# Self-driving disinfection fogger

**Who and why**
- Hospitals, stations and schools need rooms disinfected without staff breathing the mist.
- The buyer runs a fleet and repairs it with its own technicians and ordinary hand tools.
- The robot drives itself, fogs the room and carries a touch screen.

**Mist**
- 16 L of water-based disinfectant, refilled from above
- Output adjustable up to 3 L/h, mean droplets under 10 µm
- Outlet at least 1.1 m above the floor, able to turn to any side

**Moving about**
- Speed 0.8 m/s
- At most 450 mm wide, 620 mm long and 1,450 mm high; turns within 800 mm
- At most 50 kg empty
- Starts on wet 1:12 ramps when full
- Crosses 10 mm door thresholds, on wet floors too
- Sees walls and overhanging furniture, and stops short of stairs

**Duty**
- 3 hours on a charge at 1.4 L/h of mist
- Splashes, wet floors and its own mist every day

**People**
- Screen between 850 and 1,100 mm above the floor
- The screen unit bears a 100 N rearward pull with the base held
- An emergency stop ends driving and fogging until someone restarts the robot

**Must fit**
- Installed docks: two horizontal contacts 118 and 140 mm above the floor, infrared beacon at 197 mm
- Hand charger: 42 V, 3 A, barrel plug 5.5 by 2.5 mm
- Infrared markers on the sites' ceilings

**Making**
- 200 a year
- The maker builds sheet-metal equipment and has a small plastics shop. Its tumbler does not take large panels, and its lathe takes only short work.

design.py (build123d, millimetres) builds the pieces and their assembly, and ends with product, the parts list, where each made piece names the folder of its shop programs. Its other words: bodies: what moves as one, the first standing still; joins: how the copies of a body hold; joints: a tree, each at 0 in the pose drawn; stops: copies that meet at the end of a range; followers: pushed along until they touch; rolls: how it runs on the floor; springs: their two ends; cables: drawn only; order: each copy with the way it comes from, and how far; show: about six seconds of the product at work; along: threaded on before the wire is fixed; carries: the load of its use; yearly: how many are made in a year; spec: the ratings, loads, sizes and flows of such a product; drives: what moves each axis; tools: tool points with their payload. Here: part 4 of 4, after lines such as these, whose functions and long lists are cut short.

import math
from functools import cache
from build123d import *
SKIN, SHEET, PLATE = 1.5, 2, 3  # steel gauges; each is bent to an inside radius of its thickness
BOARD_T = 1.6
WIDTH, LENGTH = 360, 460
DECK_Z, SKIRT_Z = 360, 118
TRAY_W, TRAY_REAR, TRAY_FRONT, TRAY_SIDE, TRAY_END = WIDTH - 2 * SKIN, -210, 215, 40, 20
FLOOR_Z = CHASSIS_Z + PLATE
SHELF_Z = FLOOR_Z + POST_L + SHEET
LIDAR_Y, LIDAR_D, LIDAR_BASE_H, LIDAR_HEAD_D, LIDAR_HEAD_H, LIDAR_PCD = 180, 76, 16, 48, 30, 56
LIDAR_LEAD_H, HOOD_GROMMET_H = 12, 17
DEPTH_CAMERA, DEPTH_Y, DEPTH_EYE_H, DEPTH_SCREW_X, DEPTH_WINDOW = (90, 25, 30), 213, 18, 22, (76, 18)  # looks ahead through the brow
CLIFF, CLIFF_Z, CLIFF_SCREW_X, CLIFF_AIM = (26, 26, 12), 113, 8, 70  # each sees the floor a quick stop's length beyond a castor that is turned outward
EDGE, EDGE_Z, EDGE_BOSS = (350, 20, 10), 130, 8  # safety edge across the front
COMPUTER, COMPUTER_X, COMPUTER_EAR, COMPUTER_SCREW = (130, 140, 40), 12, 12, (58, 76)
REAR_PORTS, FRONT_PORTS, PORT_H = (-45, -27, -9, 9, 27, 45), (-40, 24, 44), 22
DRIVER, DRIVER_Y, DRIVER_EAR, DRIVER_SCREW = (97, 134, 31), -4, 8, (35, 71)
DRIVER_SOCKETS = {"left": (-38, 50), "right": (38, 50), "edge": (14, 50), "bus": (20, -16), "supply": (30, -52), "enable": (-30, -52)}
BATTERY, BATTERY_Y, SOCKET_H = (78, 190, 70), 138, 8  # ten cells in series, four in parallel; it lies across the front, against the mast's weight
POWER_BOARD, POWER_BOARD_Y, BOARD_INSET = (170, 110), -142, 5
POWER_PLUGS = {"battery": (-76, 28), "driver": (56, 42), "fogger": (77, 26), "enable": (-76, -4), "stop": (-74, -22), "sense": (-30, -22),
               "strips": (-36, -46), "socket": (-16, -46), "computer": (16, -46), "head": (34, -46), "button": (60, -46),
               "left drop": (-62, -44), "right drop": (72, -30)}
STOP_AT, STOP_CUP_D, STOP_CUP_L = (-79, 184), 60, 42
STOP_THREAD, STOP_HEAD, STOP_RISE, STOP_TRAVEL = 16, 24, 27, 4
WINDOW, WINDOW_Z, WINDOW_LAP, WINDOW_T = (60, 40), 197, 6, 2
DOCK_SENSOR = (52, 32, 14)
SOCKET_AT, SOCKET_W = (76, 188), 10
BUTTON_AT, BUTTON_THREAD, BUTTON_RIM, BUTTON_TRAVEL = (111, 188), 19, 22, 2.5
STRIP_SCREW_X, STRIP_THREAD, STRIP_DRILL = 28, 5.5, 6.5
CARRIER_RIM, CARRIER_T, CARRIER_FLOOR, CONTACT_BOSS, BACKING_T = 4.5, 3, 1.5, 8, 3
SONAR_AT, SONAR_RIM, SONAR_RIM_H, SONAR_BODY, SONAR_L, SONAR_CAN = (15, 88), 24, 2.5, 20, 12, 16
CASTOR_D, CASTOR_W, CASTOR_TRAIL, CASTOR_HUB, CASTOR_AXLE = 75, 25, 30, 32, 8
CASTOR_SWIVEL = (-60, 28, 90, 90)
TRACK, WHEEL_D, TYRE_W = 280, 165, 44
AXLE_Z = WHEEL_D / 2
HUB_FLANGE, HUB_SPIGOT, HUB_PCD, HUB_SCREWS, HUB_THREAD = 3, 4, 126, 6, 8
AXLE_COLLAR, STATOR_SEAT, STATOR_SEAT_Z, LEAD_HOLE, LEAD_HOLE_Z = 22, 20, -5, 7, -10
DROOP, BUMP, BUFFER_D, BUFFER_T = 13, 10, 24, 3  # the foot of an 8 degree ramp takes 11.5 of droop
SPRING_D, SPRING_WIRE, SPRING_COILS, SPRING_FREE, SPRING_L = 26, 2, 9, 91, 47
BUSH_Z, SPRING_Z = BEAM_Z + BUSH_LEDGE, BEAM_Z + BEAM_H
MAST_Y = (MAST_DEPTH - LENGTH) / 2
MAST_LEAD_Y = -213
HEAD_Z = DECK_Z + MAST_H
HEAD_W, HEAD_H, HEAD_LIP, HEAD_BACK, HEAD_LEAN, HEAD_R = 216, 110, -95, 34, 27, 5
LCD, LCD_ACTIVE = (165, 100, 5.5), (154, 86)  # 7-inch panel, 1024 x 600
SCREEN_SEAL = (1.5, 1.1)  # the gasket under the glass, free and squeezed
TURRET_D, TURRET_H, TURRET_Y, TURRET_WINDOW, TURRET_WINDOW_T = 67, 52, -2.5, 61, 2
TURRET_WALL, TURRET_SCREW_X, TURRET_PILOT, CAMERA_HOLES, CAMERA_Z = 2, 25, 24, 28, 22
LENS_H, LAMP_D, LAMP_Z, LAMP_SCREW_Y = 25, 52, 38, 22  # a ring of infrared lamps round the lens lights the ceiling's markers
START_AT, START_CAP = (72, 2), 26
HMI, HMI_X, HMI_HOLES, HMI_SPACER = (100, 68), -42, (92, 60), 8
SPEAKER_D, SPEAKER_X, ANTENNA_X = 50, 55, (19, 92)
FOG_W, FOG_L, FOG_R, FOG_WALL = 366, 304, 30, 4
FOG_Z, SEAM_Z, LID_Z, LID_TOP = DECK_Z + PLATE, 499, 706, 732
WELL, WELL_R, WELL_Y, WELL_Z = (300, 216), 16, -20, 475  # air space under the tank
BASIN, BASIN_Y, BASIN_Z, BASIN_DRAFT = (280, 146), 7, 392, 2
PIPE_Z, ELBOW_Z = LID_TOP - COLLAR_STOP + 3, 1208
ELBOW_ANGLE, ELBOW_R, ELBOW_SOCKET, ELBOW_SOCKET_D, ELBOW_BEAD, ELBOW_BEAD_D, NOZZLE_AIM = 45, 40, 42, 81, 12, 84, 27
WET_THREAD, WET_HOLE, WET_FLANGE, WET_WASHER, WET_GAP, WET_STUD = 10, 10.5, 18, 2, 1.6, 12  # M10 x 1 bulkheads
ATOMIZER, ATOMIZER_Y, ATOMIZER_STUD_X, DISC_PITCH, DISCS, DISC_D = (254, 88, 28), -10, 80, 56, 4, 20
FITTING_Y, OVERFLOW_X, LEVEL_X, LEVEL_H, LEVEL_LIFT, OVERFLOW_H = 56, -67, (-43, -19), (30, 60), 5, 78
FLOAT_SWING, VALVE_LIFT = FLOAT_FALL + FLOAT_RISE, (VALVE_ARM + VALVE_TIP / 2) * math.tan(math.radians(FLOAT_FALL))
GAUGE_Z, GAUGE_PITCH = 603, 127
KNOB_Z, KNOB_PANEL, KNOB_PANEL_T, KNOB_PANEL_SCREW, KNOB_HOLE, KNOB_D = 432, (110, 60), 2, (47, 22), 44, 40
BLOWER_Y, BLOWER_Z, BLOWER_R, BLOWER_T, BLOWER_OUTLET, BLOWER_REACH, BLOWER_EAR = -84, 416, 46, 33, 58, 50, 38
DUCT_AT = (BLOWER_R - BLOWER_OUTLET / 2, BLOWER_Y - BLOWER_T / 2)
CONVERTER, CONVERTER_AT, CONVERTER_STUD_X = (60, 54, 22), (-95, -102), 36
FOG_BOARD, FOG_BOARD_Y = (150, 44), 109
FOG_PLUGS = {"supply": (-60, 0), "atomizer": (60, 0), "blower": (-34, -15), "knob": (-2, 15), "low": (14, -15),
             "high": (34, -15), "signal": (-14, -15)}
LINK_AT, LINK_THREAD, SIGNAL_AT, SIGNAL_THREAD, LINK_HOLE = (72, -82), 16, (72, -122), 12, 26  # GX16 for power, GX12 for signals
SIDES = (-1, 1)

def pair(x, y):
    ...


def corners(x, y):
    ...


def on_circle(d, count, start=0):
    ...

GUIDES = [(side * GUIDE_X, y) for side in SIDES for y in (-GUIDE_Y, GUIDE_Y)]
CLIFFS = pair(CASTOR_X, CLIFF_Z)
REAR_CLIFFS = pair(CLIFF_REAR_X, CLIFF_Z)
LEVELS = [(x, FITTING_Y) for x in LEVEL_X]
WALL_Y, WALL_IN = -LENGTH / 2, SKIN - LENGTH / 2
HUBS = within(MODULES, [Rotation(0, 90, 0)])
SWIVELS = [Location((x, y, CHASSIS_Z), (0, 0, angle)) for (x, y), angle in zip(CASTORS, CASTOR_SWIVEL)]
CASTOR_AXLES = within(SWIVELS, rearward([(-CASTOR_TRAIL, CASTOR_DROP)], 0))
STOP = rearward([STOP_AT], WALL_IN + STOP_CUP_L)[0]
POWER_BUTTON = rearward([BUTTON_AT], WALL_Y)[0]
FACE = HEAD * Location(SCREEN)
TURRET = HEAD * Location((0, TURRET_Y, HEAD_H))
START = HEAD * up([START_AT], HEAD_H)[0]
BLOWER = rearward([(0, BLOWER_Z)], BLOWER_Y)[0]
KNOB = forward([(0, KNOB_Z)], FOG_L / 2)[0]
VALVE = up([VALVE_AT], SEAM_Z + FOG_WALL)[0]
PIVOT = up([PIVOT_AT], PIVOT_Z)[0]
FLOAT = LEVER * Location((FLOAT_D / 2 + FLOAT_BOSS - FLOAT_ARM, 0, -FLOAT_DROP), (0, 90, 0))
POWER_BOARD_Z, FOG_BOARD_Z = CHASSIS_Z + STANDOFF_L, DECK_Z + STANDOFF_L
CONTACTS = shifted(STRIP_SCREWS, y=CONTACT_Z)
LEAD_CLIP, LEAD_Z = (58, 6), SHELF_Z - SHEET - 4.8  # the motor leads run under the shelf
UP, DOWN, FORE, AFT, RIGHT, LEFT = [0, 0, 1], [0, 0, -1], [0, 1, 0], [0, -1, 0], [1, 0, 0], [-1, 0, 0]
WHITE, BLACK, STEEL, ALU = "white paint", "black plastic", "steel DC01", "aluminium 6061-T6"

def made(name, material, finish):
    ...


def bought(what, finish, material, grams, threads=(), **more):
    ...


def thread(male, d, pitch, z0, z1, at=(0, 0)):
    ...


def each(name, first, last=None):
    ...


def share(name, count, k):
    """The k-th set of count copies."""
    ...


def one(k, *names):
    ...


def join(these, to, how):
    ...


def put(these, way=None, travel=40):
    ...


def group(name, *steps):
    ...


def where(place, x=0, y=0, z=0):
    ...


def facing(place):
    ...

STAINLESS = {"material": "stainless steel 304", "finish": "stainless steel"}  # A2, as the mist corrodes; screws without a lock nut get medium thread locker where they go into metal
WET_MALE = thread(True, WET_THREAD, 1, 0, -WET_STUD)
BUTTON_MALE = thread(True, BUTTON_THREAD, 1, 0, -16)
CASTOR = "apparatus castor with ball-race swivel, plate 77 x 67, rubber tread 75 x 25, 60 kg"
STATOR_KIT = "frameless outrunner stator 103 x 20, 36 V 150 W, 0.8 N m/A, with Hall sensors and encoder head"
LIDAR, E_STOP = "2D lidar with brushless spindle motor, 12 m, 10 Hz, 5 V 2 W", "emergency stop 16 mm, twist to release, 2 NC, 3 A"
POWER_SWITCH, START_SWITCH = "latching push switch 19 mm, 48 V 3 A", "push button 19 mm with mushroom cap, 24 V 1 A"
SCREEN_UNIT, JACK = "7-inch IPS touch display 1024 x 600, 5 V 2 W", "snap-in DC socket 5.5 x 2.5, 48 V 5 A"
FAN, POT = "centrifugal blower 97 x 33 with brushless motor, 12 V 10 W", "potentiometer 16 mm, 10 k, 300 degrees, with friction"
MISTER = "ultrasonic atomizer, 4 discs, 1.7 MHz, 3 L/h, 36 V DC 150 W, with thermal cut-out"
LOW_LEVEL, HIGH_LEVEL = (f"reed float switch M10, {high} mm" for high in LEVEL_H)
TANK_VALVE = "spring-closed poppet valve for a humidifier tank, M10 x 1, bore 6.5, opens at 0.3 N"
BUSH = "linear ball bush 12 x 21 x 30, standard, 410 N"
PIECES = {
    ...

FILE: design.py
    **made("Blower bracket", STEEL, WHITE), **made("Air duct", "PETG", "white plastic"), **made("Duct gasket", "rubber EPDM", "black rubber"),
    **made("Grille", "PA12", "white plastic"),
    **made("Air filter", "foam", "dark grey foam"), **made("Fogger board", "FR4", "green plastic"), **made("Knob panel", "ABS", BLACK),
    **made("Standpipe", "PP", "white plastic"), **made("Float post", "PP", "white plastic"), **made("Feed lever", "PETG", "white plastic"),
    **made("Tank", "HDPE", "white plastic"), **made("Chimney", "HDPE", "white plastic"),
    **made("Lid", "ABS", BLACK), **made("Filler cap", "PETG", BLACK),
    **made("Collar", "ABS", "white plastic"), **made("Mist pipe", "PVC", "white plastic"),

    **{name: {"bought": size, **(STAINLESS if size.startswith(("ISO", "TAPPING")) else {})} for size, names in {
        "ROD M5x24": ["Post stud"], "ISO7380 M5x12": ["Post screw", "Rail screw"], "ISO7380 M5x10": ["Plate screw", "Strap screw"],
        "ISO7380 M5x8": ["Foot screw"], "ISO7380 M4x8": ["Deck screw", "Cover screw", "Driver screw", "Blower screw", "Float screw"],
        "ISO7380 M4x6": ["Shelf screw"], "ISO7380 M3x10": ["Hub screw"], "ISO7380 M3x16": ["Cliff screw"], "ISO2338 3x20": ["Pivot pin"],
        "ISO7380 M3x8": ["Lidar screw", "Back screw", "Frame screw"], "ISO7380 M3x6": ["Interface screw", "Panel screw", "Depth screw"],
        "ISO7045 M3x6": ["Board screw"], "ISO7045 M3x10": ["Strip screw"], "ISO4017 M8x16": ["Castor bolt"], "ISO7040 M8": ["Castor nut"],
        "ISO4762 M6x20": ["Clamp screw"], "ISO4762 M5x8": ["Head screw"], "ISO10642 M4x8": ["Housing screw"],
        "CLINCH M3": ["Back nut", "Frame nut"], "CLINCH M4": ["Deck nut", "Chassis nut", "Shelf nut", "Blower nut"],
        "CLINCH M5": ["Plate nut", "Strap nut", "Foot nut", "Head nut"],
        "STANDOFF M3x10": ["Standoff"], "STUD M4x12": ["Plate stud"], "ISO10511 M4": ["Stud nut", "Buffer nut"],
        "INSERT M4x4": ["Housing insert"], "INSERT M3x4": ["Panel insert"],
        "TAPPING 2.9x9.5": ["Turret screw", "Collar screw"], "TAPPING 2.9x16": ["Duct screw"], "TAPPING 2.2x6.5": ["Camera screw"],
        "BEARING 6003": ["Bearing inner ring", "Bearing outer ring"], "ORING 116x1.5": ["Hub seal"],
    }.items() for name in names},
    "Pipe seal": {"bought": "ORING 75x3", "material": "EPDM rubber"},
    "Guide screw": bought("hex flange bolt M5 x 10, class 8.8, zinc plated, DIN 6921", "zinc steel", "steel, class 8.8", 4.2, [thread(True, 5, 0.8, -1.6, -10)]),

    "Battery": bought("lithium-ion pack 37 V 14 Ah, 30 A, with protection board and thermistor", "blue plastic", "PVC", 2100),
    "Motor driver": bought("two-axis hub servo driver 24-48 V, 15 A, 30 A peak each, CAN, with enable and quick-stop inputs and dynamic brake", "black paint", "aluminium", 450),
    "Computer": bought("fanless navigation computer with inertial sensor, 12 V 15 W", "dark grey paint", "aluminium", 720),
    "Lidar base": bought(LIDAR, BLACK, "ABS", 110, [thread(False, 3, 0.5, 0, 8, at) for at in on_circle(LIDAR_PCD, 3, 90)]),
    "Lidar head": bought(LIDAR, BLACK, "ABS", 60),
    "Depth camera": bought("infrared stereo depth camera, 87 x 58 degrees, 0.2 to 4 m, USB, 5 V 2.5 W", "dark grey paint", "aluminium", 80,
                           [thread(False, 3, 0.5, 0, 7, at) for at in pair(DEPTH_SCREW_X, 0)]),
    "Cliff sensor": bought("infrared time-of-flight cliff sensor, 20 to 400 mm, 5 V 0.2 W", BLACK, "ABS", 8),
    "Safety edge": bought("self-adhesive safety edge 20 x 10 x 350, 8k2, with lead, 24 V 10 mA", "black rubber", "EPDM rubber", 55),
    "Shelf grommet": bought("rubber grommet 25 x 19 x 2", "black rubber", "EPDM rubber", 3),
    "Hood grommet": bought("rubber grommet 20 x 15 x 1.5", "black rubber", "EPDM rubber", 1.8),
    "Deck grommet": bought("rubber grommet 20 x 15 x 2", "black rubber", "EPDM rubber", 1.9),
    "Chassis grommet": bought("rubber grommet for a 20 mm hole, 20 x 15, 3 mm panel", "black rubber", "EPDM rubber", 2),
    "Head grommet": bought("rubber grommet for a 20 mm hole, 20 x 15, 3 mm panel", "black rubber", "EPDM rubber", 2),
    "Lead grommet": bought("silicone cable sleeve 7 x 5.8 x 10", "black rubber", "silicone", 0.1),
    "Axle grommet": bought("rubber cable bush for an 8 mm hole, bore 5.6", "black rubber", "EPDM rubber", 0.4),
    "Cable clip": bought("self-adhesive cable clip 18 x 18, for 6 mm", "white plastic", "PA66", 0.9),
    "Circlip": bought("shaft circlip DIN 471 12 x 1, groove 11.5 x 1.1", "blackened spring steel", "spring steel", 0.5, flexible=True),
    "Dock buffer": bought("rubber stop buffer 15 x 15, type D, stud M4 x 10", "black rubber", "rubber", 6, [thread(True, 4, 0.7, 0, -10)]),
    "Contact sleeve": bought("round spacer 5 x 3.2 x 6", "brass", "brass", 0.6),
    "Stop body": bought(E_STOP, "light grey plastic", "PA66", 10, [thread(True, STOP_THREAD, 1, 0, -9.5)]),
    "Stop head": bought(E_STOP, "#c0281e plastic", "PA66", 6),
    "Stop nut": bought("panel nut M16 x 1", "nickel", "brass", 3, [thread(False, STOP_THREAD, 1, -SKIN, -SKIN - 4)]),
    "Power button body": bought(POWER_SWITCH, "stainless steel", "stainless steel 304", 20, [BUTTON_MALE]),
    "Power button": bought(POWER_SWITCH, "stainless steel", "stainless steel 304", 4),
    "Power button nut": bought("panel nut M19 x 1", "nickel", "brass", 3, [thread(False, BUTTON_THREAD, 1, -SKIN, -SKIN - 3)]),
    "Start button body": bought(START_SWITCH, "stainless steel", "stainless steel 304", 22, [BUTTON_MALE]),
    "Start button": bought(START_SWITCH, "#1d8f5f plastic", "PA66", 4),
    "Start button nut": bought("panel nut M19 x 1", "nickel", "brass", 3, [thread(False, BUTTON_THREAD, 1, -SKIN, -SKIN - 3)]),
    "Charge socket": bought(JACK, BLACK, "PA66", 2), "Charge socket pin": bought(JACK, "nickel", "brass", 0.36),
    "Dock sensor": bought("infrared docking receiver, three eyes and two sonar inputs, 5 V 0.5 W", BLACK, "ABS", 18),
    "Ring terminal": bought("crimp ring terminal M3, 1.5 mm2", "tin", "copper", 1),
    "Sonar": bought("ultrasonic transducer 16 mm, 40 kHz, 5 V", "aluminium", "aluminium", 4),
    "Castor plate": bought(CASTOR, "zinc steel", "mild steel", 153), "Castor fork": bought(CASTOR, "dark grey paint", "mild steel", 164),
    "Castor axle": bought(CASTOR, "zinc steel", "mild steel", 30), "Castor wheel": bought(CASTOR, "light grey plastic", "PP", 42),
    "Castor tread": bought(CASTOR, "dark grey rubber", "rubber", 50),
    "Key": bought("parallel key DIN 6885 A 4 x 4 x 10", "steel", "steel C45", 1.1),
    "Stator": bought(STATOR_KIT, "steel", "steel", 600), "Winding": bought(STATOR_KIT, "copper", "copper", 250),
    "Sensor board": bought(STATOR_KIT, "green plastic", "FR4", 8),
    "Magnet ring": bought("frameless outrunner rotor 116 x 30, 30 poles", "steel", "steel", 370),
    "Encoder ring": bought("magnetic encoder ring 54 x 38 x 2, 1024 lines", "dark grey plastic", "ferrite", 8),
    "Tyre": bought("solid tyre 165 x 44 for a 134 rim", "dark grey rubber", "rubber", 350),
    "Lip seal": bought("shaft seal DIN 3760 A 17 x 30 x 7", "black rubber", "NBR rubber", 5),
    "Upper bush": bought(BUSH, "ground steel", "bearing steel", 32), "Lower bush": bought(BUSH, "ground steel", "bearing steel", 32),
    "Touch glass": bought(SCREEN_UNIT, "#0b0b10 plastic", "glass", 25), "Display": bought(SCREEN_UNIT, "#18246e plastic", "glass", 160),
    "Interface board": bought("quad-core interface computer, 1 GB, dual-band radio, 12 V 5 W", "green plastic", "FR4", 55),
    "Interface spacer": bought("hexagon spacer M3 x 8, tapped through", "brass", "brass", 1.3, [thread(False, 3, 0.5, 0, HMI_SPACER)]),
    "Speaker": bought("loudspeaker 50 mm, 8 ohm 2 W", BLACK, "steel", 40),
    "Antenna": bought("self-adhesive antenna 2.4 and 5 GHz", BLACK, "FR4", 0.5),
    "Camera": bought("wide-angle infrared USB camera module 32 x 32, 850 nm, 5 V 1 W", BLACK, "FR4", 14),
    "Camera lamp": bought("ring of 12 infrared LEDs, 52 mm, 850 nm, 5 V 1 W", BLACK, "FR4", 9),
    "Lens baffle": bought("self-adhesive foam ring 19 x 14 x 4", "black foam", "EPDM foam", 0.1),
    "Blower": bought(FAN, BLACK, "PBT", 110), "Blower wheel": bought(FAN, BLACK, "PBT", 60),
    "Converter": bought("potted step-down converter 36 V to 12 V 3 A", "aluminium", "aluminium", 110),
    **{name: piece for kind, d, size, grams in (("Link", LINK_THREAD, "GX16, 2 poles, 7 A", (10, 2, 18)), ("Signal", SIGNAL_THREAD, "GX12, 3 poles, 5 A", (6, 1, 12)))
       for name, piece in {
           f"{kind} socket": bought(f"keyed panel connector {size}", "nickel", "zinc", grams[0], [thread(True, d, 1, 0, 8), thread(True, d, 1, -2, -10)]),
           f"{kind} nut": bought(f"panel nut M{d} x 1", "nickel", "brass", grams[1], [thread(False, d, 1, 0, 3)]),
           f"{kind} plug": bought(f"keyed cable plug {size}", "nickel", "zinc", grams[2], [thread(False, d, 1, -3, -10)])}.items()},
    "Potentiometer": bought(POT, "zinc steel", "steel", 7, [thread(True, 7, 0.75, 0, 7)]),
    "Potentiometer shaft": bought(POT, "aluminium", "aluminium", 2),
    "Potentiometer nut": bought("panel nut M7 x 0.75", "zinc steel", "steel", 1, [thread(False, 7, 0.75, 2, 4.5)]),
    "Knob": bought("push-on knob 40 mm for a 6 mm D shaft", "aluminium", "ABS", 10),
    "Atomizer": bought(MISTER, "stainless steel", "stainless steel 316", 1900,
                       [thread(True, WET_THREAD, 1, 0, -WET_STUD, at) for at in pair(ATOMIZER_STUD_X, 0)]),
    "Piezo disc": bought(MISTER, "nickel", "ceramic", 3),
    "Low switch": bought(LOW_LEVEL, "white plastic", "PP", 7, [WET_MALE]), "Low float": bought(LOW_LEVEL, "white plastic", "PP", 2.5),
    "High switch": bought(HIGH_LEVEL, "white plastic", "PP", 8, [WET_MALE]), "High float": bought(HIGH_LEVEL, "white plastic", "PP", 2.5),
    "Drain inlet": bought("tank outlet M10 x 1, bore 6", "white plastic", "PP", 1.5, [WET_MALE]),
    "Drain elbow": bought("hose elbow M10 x 1 to 8 mm", "white plastic", "PP", 3, [thread(False, WET_THREAD, 1, -FOG_WALL - WET_GAP, -WET_STUD - 1)]),
    "Drain outlet": bought("self-closing hose coupling, bulkhead M10 x 1, 8 mm tail", "dark grey plastic", "PP", 3, [WET_MALE]),
    "Wet washer": bought("flat seal 16 x 10 x 2", "black rubber", "EPDM rubber", 0.3),
    "Tank seal": bought("silicone V-seal, lip 8 x 7, foot for a 10 groove, joined to a ring of 1080", "light grey rubber", "silicone", 13),
    "Lid seal": bought("silicone V-seal, lip 8 x 7, joined to a ring of 1000", "light grey rubber", "silicone", 13),
    "Overflow hose": bought("silicone hose 7 x 11, 289 long", "white rubber", "silicone", 19),
    "Drain hose": bought("silicone hose 7 x 11, 182 long", "white rubber", "silicone", 12),
    "Hose clip": bought("spring band hose clip 11 mm", "stainless steel", "stainless spring steel 301", 1.3),
    "Wet nut": bought("nut M10 x 1", "white plastic", "PP", 0.5, [thread(False, WET_THREAD, 1, 0, 5)]),
    "Feed valve": bought(TANK_VALVE, "white plastic", "PP", 3, [WET_MALE]), "Feed poppet": bought(TANK_VALVE, "white plastic", "PP", 0.4),
    "Feed float": bought("hollow float ball 45 mm, wall 0.5, tapped M4", "stainless steel", "stainless steel 316", 26, [thread(False, 4, 0.7, 0, -6)]),
    "Level gauge": bought("column level gauge, 127 between centres", "clear", "polycarbonate", 38,
                          [thread(True, WET_THREAD, 1, 0, -WET_STUD, (0, side * GAUGE_PITCH / 2)) for side in SIDES]),
    "Vent plug": bought("silicone plug with pull tab for a 6 mm hole", "light grey rubber", "silicone", 0.8),
    "Nozzle elbow": bought("drain elbow DN75, 45 degrees, two sockets", "white plastic", "PVC", 130),
}

# ---------------------------------------------------------------- what moves
WHEELS = (("left", 1, LEFT, RIGHT), ("right", 2, RIGHT, LEFT))  # name, copy, outward, inward
CASTOR_NAMES = list(enumerate(("left rear", "right rear", "left front", "right front"), 1))
BODIES = {"base": ["Chassis-1"]}
JOINTS, STOPS, JOINS, SPRINGS, DRIVES, WHEEL_STEPS = [], [], [], [], [], []


def joint(name, kind, on, moves, pieces, at, axis, **more):
    BODIES[moves] = pieces
    JOINTS.append({"name": name, "type": kind, "on": on, "moves": moves, "at": at, "axis": axis, **more})


for side, k, outward, inward in WHEELS:
    centre, carrier, wheel = where(HUBS[k - 1]), f"{side} carrier", f"{side} wheel"
    inner_rings, outer_rings, bushes = share("Bearing inner ring", 2, k), share("Bearing outer ring", 2, k), share("Upper bush", 2, k) + share("Lower bush", 2, k)
    joint(f"{side} suspension", "slide", "base", carrier,
          one(k, "Wheel carrier", "Axle clamp", "Axle", "Key", "Lead grommet", "Axle grommet", "Stator", "Winding", "Sensor board")
          + share("Clamp screw", 2, k) + bushes + inner_rings, [*GUIDES[2 * k - 2], SPRING_Z], UP, range=[-DROOP, BUMP])  # below 0 where the floor falls away
    joint(wheel, "hinge", carrier, wheel,
          one(k, "Rim", "Tyre", "Magnet ring", "Encoder ring", "Outer hub cover", "Inner hub cover", "Lip seal") + share("Hub seal", 2, k)
          + share("Hub screw", 2 * HUB_SCREWS, k) + outer_rings, centre, LEFT)
    DRIVES.append({"joint": wheel, "by": one(k, "Stator", "Magnet ring"), "rated": 5, "peak": 10, "speed": 556})  # 0.8 m/s
    STOPS += [{"joint": f"{side} suspension", "at": -DROOP, "between": [f"Wheel carrier-{k}", f"Droop buffer-{2 * k}"]},
              {"joint": f"{side} suspension", "at": BUMP, "between": one(2 * k, "Upper bush", "Spring seat")}]
    SPRINGS += [{"copy": f"Spring-{n}", "from": [carrier, [*GUIDES[n - 1], SPRING_Z]], "to": ["base", [*GUIDES[n - 1], SPRING_Z + SPRING_L]]} for n in (2 * k - 1, 2 * k)]
    JOINS += [*join(bushes, f"Wheel carrier-{k}", "glue"), *join(one(k, "Stator", "Key"), f"Axle-{k}", "press"),
              [*one(k, "Magnet ring", "Rim"), "glue"], [*one(k, "Tyre", "Rim"), "glue"],
              [*one(k, "Encoder ring", "Inner hub cover"), "glue"], [outer_rings[0], f"Outer hub cover-{k}", "press"],
              *join(one(k, "Lead grommet", "Axle grommet"), f"Axle-{k}", "glue"),  # potted together with the leads
              *join([outer_rings[1], f"Lip seal-{k}"], f"Inner hub cover-{k}", "press")]
    WHEEL_STEPS += [  # each bearing is pressed into its cover by its outer ring; the inner one then guides the magnets over the stator
        group(f"{side} inner cover", put(one(k, "Inner hub cover")), put([inner_rings[1], outer_rings[1]], outward), put(one(k, "Encoder ring"), outward)),
        group(f"{side} outer cover", put(one(k, "Outer hub cover")), put([inner_rings[0], outer_rings[0]], inward)),
        group(f"{side} rim", put(one(k, "Rim")), put(one(k, "Magnet ring"), outward, 50), put(one(k, "Tyre"), outward, 50), put(each("Hub seal", 2 * k), inward),
              put([f"@{side} inner cover"], inward), put(share("Hub screw", HUB_SCREWS, 2 * k), inward)),
        group(carrier, put(one(k, "Wheel carrier")), put(bushes[2:], UP, 70), put(bushes[:2], UP)),
        group(f"{side} drive", put(one(k, "Axle")), put(one(k, "Key", "Lead grommet"), DOWN), put(one(k, "Axle grommet"), inward),
              put(one(k, "Stator", "Winding", "Sensor board"), outward, 50), put([f"@{side} rim"], inward, 100),
              put(each("Hub seal", 2 * k - 1), outward), put([f"@{side} outer cover"], outward), put(share("Hub screw", HUB_SCREWS, 2 * k - 1), outward),
              put(one(k, "Lip seal"), inward, 50), put([f"@{carrier}"], UP, 120), put(one(k, "Axle clamp"), DOWN, 90), put(share("Clamp screw", 2, k), DOWN, 90))]

for k, name in CASTOR_NAMES:
    joint(f"{name} swivel", "hinge", "base", f"{name} fork", one(k, "Castor fork", "Castor axle"), where(SWIVELS[k - 1]), UP)
    joint(f"{name} roller", "hinge", f"{name} fork", f"{name} roller", one(k, "Castor wheel", "Castor tread"), where(CASTOR_AXLES[k - 1]),
          [-v for v in facing(CASTOR_AXLES[k - 1])])

joint("nozzle", "hinge", "base", "nozzle", ["Nozzle elbow-1", "Pipe seal-1"], [0, 0, ELBOW_Z], UP, holds_by=["Pipe seal-1", "Mist pipe-1"],
      lifts_off=True)  # the seal's grip keeps it on as well as its weight
joint("lidar", "hinge", "base", "lidar head", ["Lidar head-1"], [0, LIDAR_Y, SHELF_Z], UP)
joint("blower", "hinge", "base", "blower wheel", ["Blower wheel-1"], where(BLOWER), AFT)
joint("mist knob", "hinge", "base", "knob", ["Knob-1", "Potentiometer shaft-1"], where(KNOB), FORE, range=[-150, 150], holds_by=one(1, "Potentiometer shaft", "Potentiometer"))
joint("emergency stop", "slide", "base", "stop head", ["Stop head-1"], where(STOP), FORE, range=[0, STOP_TRAVEL], holds_by=one(1, "Stop head", "Stop body"))
joint("power", "slide", "base", "power button", ["Power button-1"], where(POWER_BUTTON), FORE, range=[0, BUTTON_TRAVEL], holds_by=one(1, "Power button", "Power button body"))
joint("start", "slide", "base", "start button", ["Start button-1"], where(START), DOWN, range=[0, BUTTON_TRAVEL], holds_by="hand")
joint("feed", "hinge", "base", "feed float", one(1, "Feed lever", "Feed float", "Float screw"), where(PIVOT), FORE, range=[0, FLOAT_SWING], holds_by="load")
joint("poppet", "slide", "base", "feed poppet", ["Feed poppet-1"], where(VALVE), UP, range=[-VALVE_LIFT, 0])
STOPS += [{"joint": "feed", "at": angle, "between": one(1, "Feed lever", "Float post")} for angle in (0, FLOAT_SWING)]
joint("low level", "slide", "base", "low float", ["Low float-1"], [*LEVELS[0], BASIN_Z], UP, range=[0, LEVEL_LIFT], holds_by="load")
joint("high level", "slide", "base", "high float", ["High float-1"], [*LEVELS[1], BASIN_Z], UP, range=[0, LEVEL_LIFT], holds_by="load")
DRIVES += [{"joint": "lidar", "by": ["Lidar base-1", "Lidar head-1"], "rated": 0.003, "peak": 0.008, "speed": 3600},
           {"joint": "blower", "by": ["Blower-1", "Blower wheel-1"], "rated": 0.02, "peak": 0.04, "speed": 18000}]

JOINS += [
    *join(each("Standoff", 1, 6), "Chassis-1", "press"), *join(each("Standoff", 7, 10) + each("Plate stud", 1, 2), "Fogger plate-1", "press"),
    *join(each("Chassis nut", 1, 12), "Chassis-1", "press"), *join(each("Shelf nut", 1, 6), "Shelf-1", "press"),
    *join(each("Blower nut", 1, 2), "Blower bracket-1", "press"), *join(each("Cable clip", 1, 2), "Shelf-1", "glue"),
    *join(each("Deck nut", 1, 2) + each("Plate nut", 1, 2), "Rear cover-1", "press"),
    *join(each("Deck nut", 3, 4) + each("Plate nut", 3, 4), "Front brow-1", "press"), ["Front brow-1", "Front cover-1", "weld"],
    *join(each("Plate nut", 5, 6) + each("Foot nut", 1, 2), "Deck-1", "press"),
    *[[f"Foot nut-{k + 2}", f"Deck rail-{k}", "press"] for k in (1, 2)], *join(each("Foot nut", 5, 6), "Mast foot-1", "press"),
    *join(each("Head nut", 1, 4) + each("Back nut", 1, 2), "Head tub-1", "press"), *join(each("Back nut", 3, 4) + each("Frame nut", 1, 4), "Head cap-1", "press"),
    *join(each("Housing insert", 1, 6) + each("Panel insert", 1, 4), "Fogger housing-1", "press"),  # knurled and melted in
    ["Tank seal-1", "Fogger housing-1", "press"], ["Lid seal-1", "Tank-1", "press"], ["Pivot pin-1", "Float post-1", "press"],
    *[[*one(k, "Droop buffer", "Guide post"), "press"] for k in range(1, 5)],
    ["Overflow hose-1", "Standpipe-1", "press"], *join(["Drain elbow-1", "Drain outlet-1"], "Drain hose-1", "press"),
    ["Hose clip-1", "Overflow hose-1", "clamp"], *join(each("Hose clip", 2, 3), "Drain hose-1", "clamp"),
    *[[*one(k, "Battery pad", "Battery strap"), "glue"] for k in (1, 2)], *[[nut, f"Battery strap-{k}", "press"] for k in (1, 2) for nut in share("Strap nut", 2, k)],
    ["Depth window-1", "Front brow-1", "glue"], ["Safety edge-1", "Front cover-1", "glue"], ["Lens baffle-1", "Camera-1", "glue"],
    *join(["Rear cover-1", "Stop cup floor-1"], "Stop cup-1", "weld"),
    *join(["Dock window-1", "Signal window-1", *each("Sonar bezel", 1, 2)], "Rear cover-1", "glue"), ["Dock sensor-1", "Dock window-1", "glue"],
    *[[*one(k, "Sonar", "Sonar bezel"), "glue"] for k in (1, 2)], ["Charge socket-1", "Rear cover-1", "snap"],
    *[[part, face, "weld"] for face in ("Mast rear face-1", "Mast front face-1") for part in ["Mast outer band-1", "Mast foot-1", *each("Mast inner band", 1, 2), *each("Mast strip", 1, 2)]],
    ["Head cap-1", "Head tub-1", "weld"], ["Screen gasket-1", "Head cap-1", "glue"], ["Turret window-1", "Turret-1", "glue"],
    *join(["Speaker-1", *each("Antenna", 1, 2)], "Head back-1", "glue"),
    ["Grille-1", "Fogger housing-1", "snap"], ["Air filter-1", "Grille-1", "press"], ["Knob-1", "Potentiometer shaft-1", "press"],
    ["Tank-1", "Fogger housing-1", "rests"], ["Chimney-1", "Tank-1", "weld"], ["Vent plug-1", "Tank-1", "press"],
    ["Lid-1", "Tank-1", "rests"], ["Filler cap-1", "Lid-1", "rests"], ["Mist pipe-1", "Collar-1", "glue"],
]


# ---------------------------------------------------------------- leads
def lead(d, *corners, finish="black rubber", first=("base", 0)):
    """Straight runs between the corners, bent at more than three diameters; first names the body of its first points."""
    points = [Vector(corner) for corner in corners]
    ways = [(b - a).normalized() for a, b in zip(points, points[1:])]
    stations = [(points[0], ways[0])]
    for corner, a, b in zip(points[1:], ways, ways[1:]):
        back = 3.3 * d * math.tan(math.radians(a.get_angle(b)) / 2)
        stations += [(corner - a * back, a), (corner + b * back, b)]
    stations.append((points[-1], ways[-1]))
    body, count = first
    return {"d": d, "finish": finish, "through": [[body if n < count else "base", [round(v, 2) for v in at], [round(v, 4) for v in way]] for n, (at, way) in enumerate(stations)]}


def power_plug(name, rise=0, aside=0):
    x, y = POWER_PLUGS[name]
    return x + aside, y + POWER_BOARD_Y, POWER_BOARD_Z + BOARD_T + PLUG_H + rise


def fog_plug(name, rise=0):
    x, y = FOG_PLUGS[name]
    return x, y + FOG_BOARD_Y, FOG_BOARD_Z + BOARD_T + PLUG_H + rise


def port(k, out=0):
    """The computer's rear sockets, counted from the left."""
    return COMPUTER_X + REAR_PORTS[k - 1], -COMPUTER[1] / 2 - 3 - out, PORT_Z


def front_port(k, out=0):
    return COMPUTER_X + FRONT_PORTS[k - 1], COMPUTER[1] / 2 + 3 + out, PORT_Z


def driver_socket(name, z=FLOOR_Z + DRIVER[2] + SOCKET_H):
    x, y = DRIVER_SOCKETS[name]
    return x, y + DRIVER_Y, z


def in_head(x, y, z):
    return x, MAST_Y + y, HEAD_Z + z


def motor_leads(side, k):
    """Three phase wires and the sensor lead: out through the axle, in a loop that gives with the springs, and through the clip to the driver."""
    s, body, x = 2 * k - 3, f"{side} carrier", LEAD_CLIP[0]
    hole, socket = TRACK / 2 + LEAD_HOLE_Z, driver_socket("right")
    way = [(hole, 0, AXLE_Z - 24), (hole, 0, AXLE_Z), (x, 0, AXLE_Z), (x, 0, 140), (x, -40, 140), (x, -40, LEAD_Z), (x, socket[1], LEAD_Z),
           (x, socket[1], 200), driver_socket("right", 165), socket]
    bundle = [[(s * (px + 1.1 * a), py + 1.1 * b, pz + 1.1 * c) for px, py, pz in way] for a, b, c in ((1, 1, 1), (1, -1, -1), (-1, 1, -1), (-1, -1, 1))]
    phases = [lead(1.8, (*points[0][:2], AXLE_Z - 35), *points[1:], finish=f"{colour} rubber", first=(body, 6)) for points, colour in zip(bundle[1:], ("yellow", "green", "blue"))]
    return [*phases, lead(2.2, (s * (hole + 5), 26, AXLE_Z + 4), (s * (hole + 2), 24, AXLE_Z - 22), *bundle[0], finish="grey rubber", first=(body, 10))]


PLUG_H = 2
HMI_Y = HEAD_BACK - HMI_SPACER - 8
PORT_Z, BATTERY_TOP, CLIFF_TOP = SHELF_Z + PORT_H, FLOOR_Z + SKIN + BATTERY[2] + SOCKET_H, (TRAY_FRONT + CLIFF[2] / 2, CLIFF_Z + 7)
TERMINAL_X, TERMINAL_Y = -STRIP_SCREW_X - 18, WALL_IN + BACKING_T + 2.4
# Rails
#   37 V, 30 A: battery -> 30 A fuse -> relays K1 and K2 in series -> motor driver (2 x 12.5 A at peak torque) and, through a 7.5 A fuse, the fogger (4.5 A).
#     K1 charges their capacitors through 22 ohm (1.9 A); the computer closes K2 once it reads that they are full, and reads both contacts back.
#   12 V, 2.7 A: converter on the power board, switched on by the power button -> computer with its sensors (1.7 A), head (0.8 A), relay coils (0.2 A).
#     Its 220 uH choke ripples by 0.76 A on a full pack and peaks at 3.1 A, under the choke's 4.5 A and the regulator's lowest limit of 3.5 A.
#   5 V: from the computer to lidar, depth camera, cliff sensors (the rear ones through the power board), dock sensor and sonars; from the interface board to display, camera, its lamps and start button.
#   42 V, 3 A charging: strips and socket, each through a diode, so they are dead off the dock and charge a robot that is off; the computer reads both.
# Loads
#   Each hub motor: phases and Hall/encoder lead through its axle to its channel of the motor driver.
#   Emergency stop: one closed contact feeds K1 and its latch K3, the other K2 and the driver's enable. Without its enable the driver
#     brakes at 1.5 m/s2, or at 0.5 in reverse; K1 and K2 open after 0.7 s, each by its own timer. That cuts the drives and the fogger and leaves the
#     computers on; twisted free, all stays off until the start button is pressed. The safety edge goes to the driver's quick-stop input.
#   Braking is electrical. Without supply the driver shorts the phases: that stops the robot on the level, and on a ramp lets it creep at 0.2 m/s.
#   Atomizer and blower (through its 12 V converter): a MOSFET each on the fogger board, which reads the knob and both level switches.
# No two plugs of a board are alike. The leads to the covers and into the fogger's housing have a loop, and are plugged with these 150 apart.
CABLES = [
    *motor_leads("left", 1), *motor_leads("right", 2),
    lead(6, (0, BATTERY_Y, BATTERY_TOP), (0, BATTERY_Y, 206), (0, -60, 206), power_plug("battery", 56), power_plug("battery"), finish="red rubber"),
    lead(6, power_plug("driver"), power_plug("driver", 68), driver_socket("supply", 182), driver_socket("supply"), finish="red rubber"),
    lead(2.5, power_plug("enable"), power_plug("enable", 26), (-40, -130, 142), driver_socket("enable", 162), driver_socket("enable"), finish="yellow rubber"),
    lead(5, power_plug("fogger"), power_plug("fogger", 50), (49, -112, 205), (49, -112, 255), (*LINK_AT, 296), (*LINK_AT, DECK_Z - 38), finish="red rubber"),
    lead(4, power_plug("computer"), power_plug("computer", 46), (-41, -115, 205), (-41, -115, PORT_Z), port(2, 22), port(2)),
    lead(4, power_plug("sense"), power_plug("sense", 44), (-49, -110, 205), (-49, -110, PORT_Z), port(1, 14), port(1), finish="grey rubber"),
    lead(4, power_plug("head"), power_plug("head", 150), (2.6, MAST_LEAD_Y, 330), in_head(2.6, 1, 15), in_head(HMI_X + 22, -8, 28), in_head(HMI_X + 22, HMI_Y, 28)),
    lead(4.5, port(4), port(4, 62), (-2.6, MAST_LEAD_Y, 300), in_head(-2.6, 1, 8), in_head(HMI_X, -10, 28), in_head(HMI_X, HMI_Y, 28), finish="blue rubber"),
    lead(4, port(5), port(5, 39), (*port(5, 39)[:2], 212), driver_socket("bus", 206), driver_socket("bus"), finish="grey rubber"),
    lead(4, port(6), port(6, 18), (105, -110, PORT_Z), (*SIGNAL_AT, 290), (*SIGNAL_AT, DECK_Z - 38), finish="grey rubber"),
    lead(4, (0, COMPUTER[1] / 2 + 3, SHELF_Z + LIDAR_LEAD_H), (0, LIDAR_Y - LIDAR_D / 2, SHELF_Z + LIDAR_LEAD_H)),
    lead(4, front_port(1), front_port(1, 30), (*front_port(1, 30)[:2], 300), (0, 170, 300), (0, DEPTH_Y - DEPTH_CAMERA[1] / 2, 300)),
    *[lead(2.5, (x, *CLIFF_TOP), (x, CLIFF_TOP[0], z), (*way, z), (*way, PORT_Z), (front_port(k)[0], way[1], PORT_Z), front_port(k), finish="grey rubber")
      for (x, _), k, way, z in zip(CLIFFS, (3, 2), ((97, 85), (103, 93)), (219, 214))],
    *[lead(2, (x, TRAY_REAR - CLIFF[2] / 2, CLIFF_TOP[1]), (x, TRAY_REAR - CLIFF[2] / 2, power_plug(name, 16)[2]), power_plug(name, 16), power_plug(name),
           finish="grey rubber") for (x, _), name in zip(REAR_CLIFFS, ("left drop", "right drop"))],
    lead(2.5, (0, LENGTH / 2 - EDGE_BOSS, EDGE_Z), (0, 195, EDGE_Z), (-110, 195, EDGE_Z), (-110, 195, 188), (14, 195, 188), driver_socket("edge", 188), driver_socket("edge"),
         finish="yellow rubber"),
    lead(3, port(3), port(3, 72), (-25, -145, 315), (-25, -172, 315), (-12, -172, WINDOW_Z), (-12, WALL_IN + WINDOW_T + DOCK_SENSOR[2], WINDOW_Z), finish="grey rubber"),
    *[lead(2, (x, WALL_Y + SONAR_L + 1, z), (x, WALL_Y + SONAR_L + 1, 165), (x, WALL_IN + 13, WINDOW_Z - DOCK_SENSOR[1] / 2), finish="grey rubber") for x, z in pair(*SONAR_AT)],
    lead(2.5, (TERMINAL_X, TERMINAL_Y, CONTACTS[0][1]), (-130, TERMINAL_Y, CONTACTS[0][1]), (-130, -216, 136), power_plug("strips", 22, -2.5), power_plug("strips", 0, -2.5)),
    lead(2.5, (TERMINAL_X, TERMINAL_Y, CONTACTS[2][1]), (-140, TERMINAL_Y, CONTACTS[2][1]), (-140, -200, 146), power_plug("strips", 32, 2.5), power_plug("strips", 0, 2.5),
         finish="red rubber"),
    lead(4, where(STOP, z=-34), where(STOP, z=-52), (-150, -134, STOP_AT[1]), (-150, -134, 148), power_plug("stop", 34), power_plug("stop"), finish="yellow rubber"),
    lead(3, where(POWER_BUTTON, z=-37), where(POWER_BUTTON, z=-55), (155, -150, BUTTON_AT[1]), (155, -150, 150), power_plug("button", 36), power_plug("button")),
    lead(3.5, (SOCKET_AT[0], WALL_Y + 16, SOCKET_AT[1]), (SOCKET_AT[0], -200, SOCKET_AT[1]), (SOCKET_AT[0], -200, 235), (48, -204, 235), (48, -204, 150),
         power_plug("socket", 36), power_plug("socket"), finish="red rubber"),

    lead(0.5, in_head(HMI_X, HMI_Y + 4, 82), in_head(HMI_X, -20, 82), where(FACE, HMI_X, 0, SCREEN_SEAL[1] - LCD[2]), finish="white plastic"),
    lead(2.5, in_head(0, HMI_Y, 62), in_head(0, TURRET_Y, 62), where(TURRET, z=CAMERA_Z)),
    lead(1.5, where(TURRET, 13, 0, CAMERA_Z + BOARD_T), where(TURRET, 13, 0, LAMP_Z), finish="red rubber"),
    lead(2, in_head(0, HMI_Y, 55), in_head(0, 4, 55), in_head(*START_AT, 55), where(START, z=-37)),
    lead(2, in_head(0, HMI_Y, 49), in_head(0, 8, 49), in_head(SPEAKER_X, 8, 49), in_head(SPEAKER_X, HEAD_BACK - 16, 49)),
    *[lead(1.2, in_head(HMI_X + 20, HMI_Y + 5, z), in_head(HMI_X + 20, 12, z - 12), in_head(x, 12, 38), in_head(x, HEAD_BACK - 0.6, 38), finish="grey rubber") for x, z in zip(ANTENNA_X, (62, 56))],

    lead(4.5, (*LINK_AT, DECK_Z + 12), (*LINK_AT, 405), (162, LINK_AT[1], 405), (162, 112, 405), (*fog_plug("supply")[:2], 405), fog_plug("supply"), finish="red rubber"),
    lead(4, (*SIGNAL_AT, DECK_Z + 12), (*SIGNAL_AT, 418), (168, SIGNAL_AT[1], 418), (168, 100, 418), (*fog_plug("signal")[:2], 418), fog_plug("signal"), finish="grey rubber"),
    lead(3.5, fog_plug("atomizer"), fog_plug("atomizer", 18), (88, *fog_plug("atomizer", 18)[1:]), (88, FOG_BOARD_Y, FOG_Z + 4), (98, -52, FOG_Z + 4), (52, -52, FOG_Z + 4),
         (52, ATOMIZER_Y, FOG_Z + 4), (ATOMIZER_STUD_X, ATOMIZER_Y, FOG_Z + 4), (ATOMIZER_STUD_X, ATOMIZER_Y, BASIN_Z - WET_STUD)),
    lead(3, fog_plug("blower"), fog_plug("blower", 26), (-162, *fog_plug("blower", 26)[1:]), (-162, CONVERTER_AT[1], 400), (-115, CONVERTER_AT[1], 400),
         (-115, CONVERTER_AT[1], FOG_Z + CONVERTER[2])),
    lead(3, (-75, -114, FOG_Z + CONVERTER[2]), (-75, -114, 420), (-125, -114, 420), (-125, -114, 455), (-60, CONVERTER_AT[1], 455), (-60, CONVERTER_AT[1], BLOWER_Z),
         (-BLOWER_R, CONVERTER_AT[1], BLOWER_Z)),
    lead(2.5, fog_plug("knob"), (*fog_plug("knob")[:2], 455), (-80, 128, 455), (-80, 134, KNOB_Z - 14), (-5, 134, KNOB_Z - 14), (-5, FOG_L / 2 - FOG_WALL, KNOB_Z - 14),
         finish="grey rubber"),
    *[lead(2, (x, y, BASIN_Z - WET_STUD), (x, y, FOG_Z + 4), (x, -45, FOG_Z + 4), (x + 16, -45, FOG_Z + 4), (x + 16, y, FOG_Z + 4), fog_plug(name, 16), fog_plug(name),
           finish="grey rubber") for (x, y), name in zip(LEVELS, ("low", "high"))],
]

# ---------------------------------------------------------------- order of assembly
ORDER = [
    put(["Chassis-1"]), put(each("Standoff", 1, 6) + each("Chassis nut", 9, 12), DOWN),
    put(each("Chassis nut", 1, 4), RIGHT, 20), put(each("Chassis nut", 5, 8), LEFT, 20),
    put(["Chassis grommet-1"], UP), put(["Dock buffer-1"], AFT), {"put": ["Buffer nut-1"], "path": [[0, 8, 0], [0, 0, 40]]},
    *[put(one(k, "Castor plate", "Castor fork", "Castor axle", "Castor wheel", "Castor tread"), DOWN) for k, _ in CASTOR_NAMES],
    *[{"put": each("Castor bolt", 1, 16)[n::4], "path": [[0, 0, -16.5], [x, y, 0], [0, 0, -100]]} for n, (x, y) in enumerate(corners(40, 40))],
    put(each("Castor nut", 1, 16), UP), put(each("Cliff sensor", 1, 2), FORE), put(each("Cliff screw", 1, 4), FORE),
    put(each("Cliff sensor", 3, 4), AFT), put(each("Cliff screw", 5, 8), AFT),
    put(each("Guide post", 1, 4), UP), put(each("Guide screw", 1, 4), DOWN), put(each("Droop buffer", 1, 4), UP, 140),
    *WHEEL_STEPS, put(["@left drive"], UP, 220), put(["@right drive"], UP, 220),
    put(each("Spring", 1, 4), UP, 80), put(each("Spring seat", 1, 4), UP, 70), put(each("Circlip", 1, 4), UP),
    put(["Motor driver-1"], UP, 140), put(each("Driver screw", 1, 4), UP, 140), put(["Power board-1"], UP, 110), put(each("Board screw", 1, 6), UP, 110),
    put(each("Deck post", 1, 4), UP), put(each("Post screw", 1, 4), DOWN, 20), put(each("Post stud", 1, 4), UP),
    group("hood", put(["Lidar hood-1"]), put(["Hood grommet-1"], AFT, 20), put(["Depth camera-1"], UP), put(each("Depth screw", 1, 2), DOWN)),
    group("shelf", put(["Shelf-1"]), put(each("Shelf nut", 1, 6) + each("Cable clip", 1, 2), DOWN),
          put([*each("Shelf grommet", 1, 3), "Deck grommet-2"], UP), put(["Lidar base-1", "Lidar head-1"], UP), put(each("Lidar screw", 1, 3), DOWN),
          put(["Computer-1"], UP, 60), put(["@hood"], UP, 70), put(each("Shelf screw", 1, 6), UP, 70)),
    put(["@shelf"], UP), put(each("Guide screw", 5, 8), UP), put(each("Deck post", 5, 8), UP, 70),

    group("mast foot", put(["Mast foot-1"]), put(each("Foot nut", 5, 6), UP)),
    *[group(f"rail {k}", put(one(k, "Deck rail")), put(one(k + 2, "Foot nut"), DOWN)) for k in (1, 2)],
    group("mast", put(["Mast rear face-1"]), put(["@mast foot"], FORE), put(["Mast outer band-1"], FORE), put(each("Mast inner band", 1, 2), FORE),
          put(each("Mast strip", 1, 2), FORE), put(["Mast front face-1"], FORE)),
    group("turret", put(["Turret-1"]), put(["Camera-1"], UP, 50), put(each("Camera screw", 1, 4), UP, 50), put(["Camera lamp-1"], UP),
          put(each("Camera screw", 5, 6), UP), put(["Lens baffle-1"], UP), put(["Turret window-1"], UP)),
    group("head back", put(["Head back-1"]), put(each("Interface spacer", 1, 4), AFT), put(each("Interface screw", 1, 4), FORE), put(["Interface board-1"], AFT),
          put(each("Interface screw", 5, 8), AFT), put(["Speaker-1", *each("Antenna", 1, 2)], AFT)),
    group("head cap", put(["Head cap-1"]), put(each("Back nut", 3, 4), AFT, 20), put(each("Frame nut", 1, 4), [-v for v in facing(FACE)], 20)),
    group("head", put(["Head tub-1"]), put(each("Head nut", 1, 4), UP), put(each("Back nut", 1, 2), AFT, 20), put(["@head cap"], UP, 120),
          put(["@turret"], UP), put(each("Turret screw", 1, 2), DOWN, 20), put(["Start button body-1", "Start button-1"], UP, 50), put(["Start button nut-1"], DOWN, 40),
          put(["Screen gasket-1"], facing(FACE)), put(["Touch glass-1", "Display-1"], facing(FACE)),
          put(["Screen frame-1"], facing(FACE)), put(each("Frame screw", 1, 4), facing(FACE))),
    group("deck", put(["Deck-1"]), put(each("Plate nut", 5, 6) + each("Foot nut", 1, 2), DOWN), put(["Deck grommet-1"], UP), put(["@mast"], UP),
          put(each("Foot screw", 1, 2), UP), put(["@rail 1"], DOWN), put(["@rail 2"], DOWN), put(each("Rail screw", 1, 2), UP), put(each("Rail screw", 3, 4), DOWN),
          put(["@head"], UP), put(each("Head screw", 1, 4), DOWN, 60),
          put(["Head grommet-1"], UP, 20), put(["@head back"], FORE), put(each("Back screw", 1, 4), FORE)),
    put(["@deck"], UP), put(each("Post screw", 5, 8), UP),

    group("knob panel", put(["Knob panel-1"]), put(["Potentiometer-1", "Potentiometer shaft-1"], AFT), put(["Potentiometer nut-1"], FORE), put(["Knob-1"], FORE)),
    group("grille", put(["Grille-1"]), put(["Air filter-1"], FORE)),
    group("float", put(["Feed lever-1"]), put(["Feed float-1"], [-v for v in facing(FLOAT)]), put(["Float screw-1"], facing(FLOAT))),
    group("float post", put(["Float post-1"]), put(["@float"], UP), put(["Pivot pin-1"], AFT)),
    group("bracket", put(["Blower bracket-1"]), put(each("Blower nut", 1, 2), FORE, 20)),
    group("housing", put(["Fogger housing-1"]), put(each("Housing insert", 1, 6), DOWN), put(each("Panel insert", 1, 4), FORE), put(["Tank seal-1"], UP),
          put(each("Wet washer", 1, 7), UP, 120), put(["Wet washer-8"], AFT), put(["Atomizer-1", *each("Piezo disc", 1, DISCS)], UP, 130),
          put(["Low switch-1", "Low float-1"], UP, 130), put(["High switch-1", "High float-1"], UP, 130), put(["Standpipe-1", "Drain inlet-1"], UP, 130),
          put(["@float post"], UP, 130), put(each("Wet nut", 1, 6), DOWN), put(["Wet washer-12"], DOWN), put(["Drain elbow-1"], DOWN), put(["Drain outlet-1"], AFT),
          put(["Wet nut-7"], FORE, 25), put(["Hose clip-2"], AFT, 20), put(["Hose clip-3"], FORE, 20),
          {"put": ["Drain hose-1"], "in_place": "threaded"},  # bowed and pushed onto both tails through its clips
          put(["Overflow hose-1"], DOWN), put(["Hose clip-1"], DOWN, 300),
          put(["Duct gasket-1"], UP), put(["Air duct-1"], UP, 50), put(["@bracket"], DOWN, 130), put(each("Duct screw", 1, 2), DOWN, 130),
          put(["Blower-1", "Blower wheel-1"], DOWN, 130), put(each("Blower screw", 1, 2), AFT, 80),  # the screws through the grille's window
          put(["@knob panel"], FORE), put(each("Panel screw", 1, 4), FORE)),
    group("fogger", put(["Fogger plate-1"]), put(each("Standoff", 7, 10) + each("Plate stud", 1, 2), DOWN), put(["Converter-1"], UP),
          put(each("Stud nut", 1, 2), UP), put(["Fogger board-1"], UP), put(each("Board screw", 7, 10), UP),
          put(one(1, "Link socket", "Signal socket"), DOWN), put(one(1, "Link nut", "Signal nut"), UP),
          put(["@housing"], UP, 300), put(each("Housing screw", 1, 6), DOWN), put(["@grille"], AFT)),
    {"put": ["@fogger"], "path": [[0, 0, 280], [0, 460, 0]]}, put(each("Plate screw", 5, 6), UP, 160),  # the sides are still open: a hand guides the hose and reaches the plugs
    put(one(1, "Link plug", "Signal plug"), DOWN, 20),

    *[group(f"strap {k}", put(one(k, "Battery strap")), put(share("Strap nut", 2, k), UP), put(one(k, "Battery pad"), DOWN, 80)) for k in (1, 2)],
    group("battery", put(["Battery tray-1"]), put(["Battery-1"], UP), put(["@strap 1"], UP, 90), put(["@strap 2"], UP, 90)),
    {"put": ["@battery"], "path": [[0, 0, 20], [0, 180, 0]]}, put(each("Strap screw", 1, 4), DOWN),  # it comes out the same way, behind the front cover
    group("rear cover", put(["Rear cover-1"]), put(["Stop cup-1"], FORE), put(["Stop cup floor-1"], FORE),
          put(each("Deck nut", 1, 2) + each("Plate nut", 1, 2), DOWN, 20),
          put(["Stop body-1", "Stop head-1"], AFT, 90), put(["Stop nut-1"], FORE), put(["Power button body-1", "Power button-1"], AFT, 50), put(["Power button nut-1"], FORE, 50),
          put(["Charge socket-1", "Charge socket pin-1"], AFT), put(["Dock window-1"], FORE), put(["Dock sensor-1"], FORE), put(["Signal window-1"], AFT),
          put(["Contact carrier-1"], AFT), put(each("Charging strip", 1, 2), AFT), put(["Contact backing-1"], FORE),
          put(each("Contact sleeve", 1, 2), FORE), put(each("Ring terminal", 1, 2), FORE),
          put(each("Strip screw", 1, 4), FORE), put(each("Sonar bezel", 1, 2), AFT), put(each("Sonar", 1, 2), FORE)),
    put(["@rear cover"], AFT, 260),
    group("front cover", put(["Front cover-1"]), put(["Front brow-1"], UP), put(each("Deck nut", 3, 4) + each("Plate nut", 3, 4), DOWN, 20),
          put(["Depth window-1"], AFT), put(["Safety edge-1"], FORE)),
    put(["@front cover"], FORE, 260),
    put(each("Cover screw", 1, 4), LEFT), put(each("Cover screw", 5, 8), RIGHT), put(each("Deck screw", 1, 4) + each("Plate screw", 1, 4), UP, 160),

    group("tank", put(["Tank-1"]), put(["Chimney-1"], UP, 240), put(["Wet washer-9"], UP, 240), put(["Feed valve-1", "Feed poppet-1"], UP, 260), put(["Wet nut-8"], DOWN),
          put(each("Wet washer", 10, 11), FORE), put(["Level gauge-1"], FORE), {"put": each("Wet nut", 9, 10), "path": [[0, -60, 0], [0, 0, 260]]},
          put(["Vent plug-1"], AFT), put(["Lid seal-1"], UP)),
    put(["@tank"], UP, 80),
    group("lid", put(["Lid-1"]), put(["Collar-1"], UP, 110), put(each("Collar screw", 1, 4), DOWN), put(["Mist pipe-1"], UP, 80)),
    put(["@lid"], UP, 110), put(["Filler cap-1"], UP),
    group("nozzle", put(["Nozzle elbow-1"]), put(["Pipe seal-1"], DOWN)), put(["@nozzle"], UP, 60),
]

AHEAD = {f"{name} swivel": 90 - angle for (_, name), angle in zip(CASTOR_NAMES, CASTOR_SWIVEL)}


def driven(way):
    """The robot and its castors after that way forward; lidar and blower turn on."""
    return {"roll": way, **{f"{name} roller": round(math.degrees(2 * way / CASTOR_D)) for _, name in CASTOR_NAMES}, "lidar": 360 + 3 * way, "blower": 4 * way}


product = {
    "name": "Mobile disinfection spray robot",
    "yearly": 200,
    "pieces": PIECES, "bodies": BODIES, "joins": JOINS, "joints": JOINTS, "stops": STOPS, "springs": SPRINGS, "drives": DRIVES,
    "followers": [{"joint": "poppet", "between": one(1, "Feed poppet", "Feed lever"), "toward": -1}],
    "tools": [{"on": "Tank-1", "at": [0, 0, (SEAM_Z + LID_Z) / 2], "payload_kg": 16}],
    "carries": [{"on": ["Tank-1"], "newtons": 160}],
    "rolls": {"along": FORE, "wheels": [["left wheel", "Tyre-1"], ["right wheel", "Tyre-2"]]},
    "cables": CABLES,
    "order": ORDER,
    "show": [{"move": {"power": BUTTON_TRAVEL, "mist knob": 150, "start": BUTTON_TRAVEL, "lidar": 360, "low level": LEVEL_LIFT, "feed": FLOAT_SWING}, "seconds": 0.8},
             {"move": {**driven(120), **AHEAD, "start": 0, "nozzle": -NOZZLE_AIM}, "seconds": 1},
             {"move": {**driven(600), "nozzle": 90}, "seconds": 1.6, "steady": True},
             {"move": {**driven(700), "left suspension": BUMP, "right suspension": BUMP}, "seconds": 0.4, "steady": True},
             {"move": {**driven(800), "left suspension": 0, "right suspension": 0}, "seconds": 0.4, "steady": True},
             {"move": {**driven(1200), "nozzle": -120}, "seconds": 1.8}],
    "spec": {"size": [553, FOG_W, 1300], "grams": 43000,
             # the mean draw empties the pack: 35 W of electronics, 15 W to drive, 10 W of air and 68 W for 1.4 L/h; the full 3 L/h takes 210 W, for 2.5 h
             "volts": 37, "watts": 128, "run_hours": 4,  # 3.2 once the pack is worn to 80%
             "loads": [{"on": "Head tub-1", "newtons": 100, "way": AFT}],  # what mast and head must bear with the base held; standing free, the robot tips at less
             "flows": [{"of": "air", "bar": 0.003, "in": [*DUCT_AT, WELL_Z], "out": [0, 0, ELBOW_Z], "bore": 12},
                       {"of": "water", "bar": 0.02, "in": where(VALVE, 12, 0, 8), "out": where(VALVE, 0, 4, -15), "open": {"feed": 0}, "shut": {"feed": FLOAT_SWING}, "bore": 2}]},
}
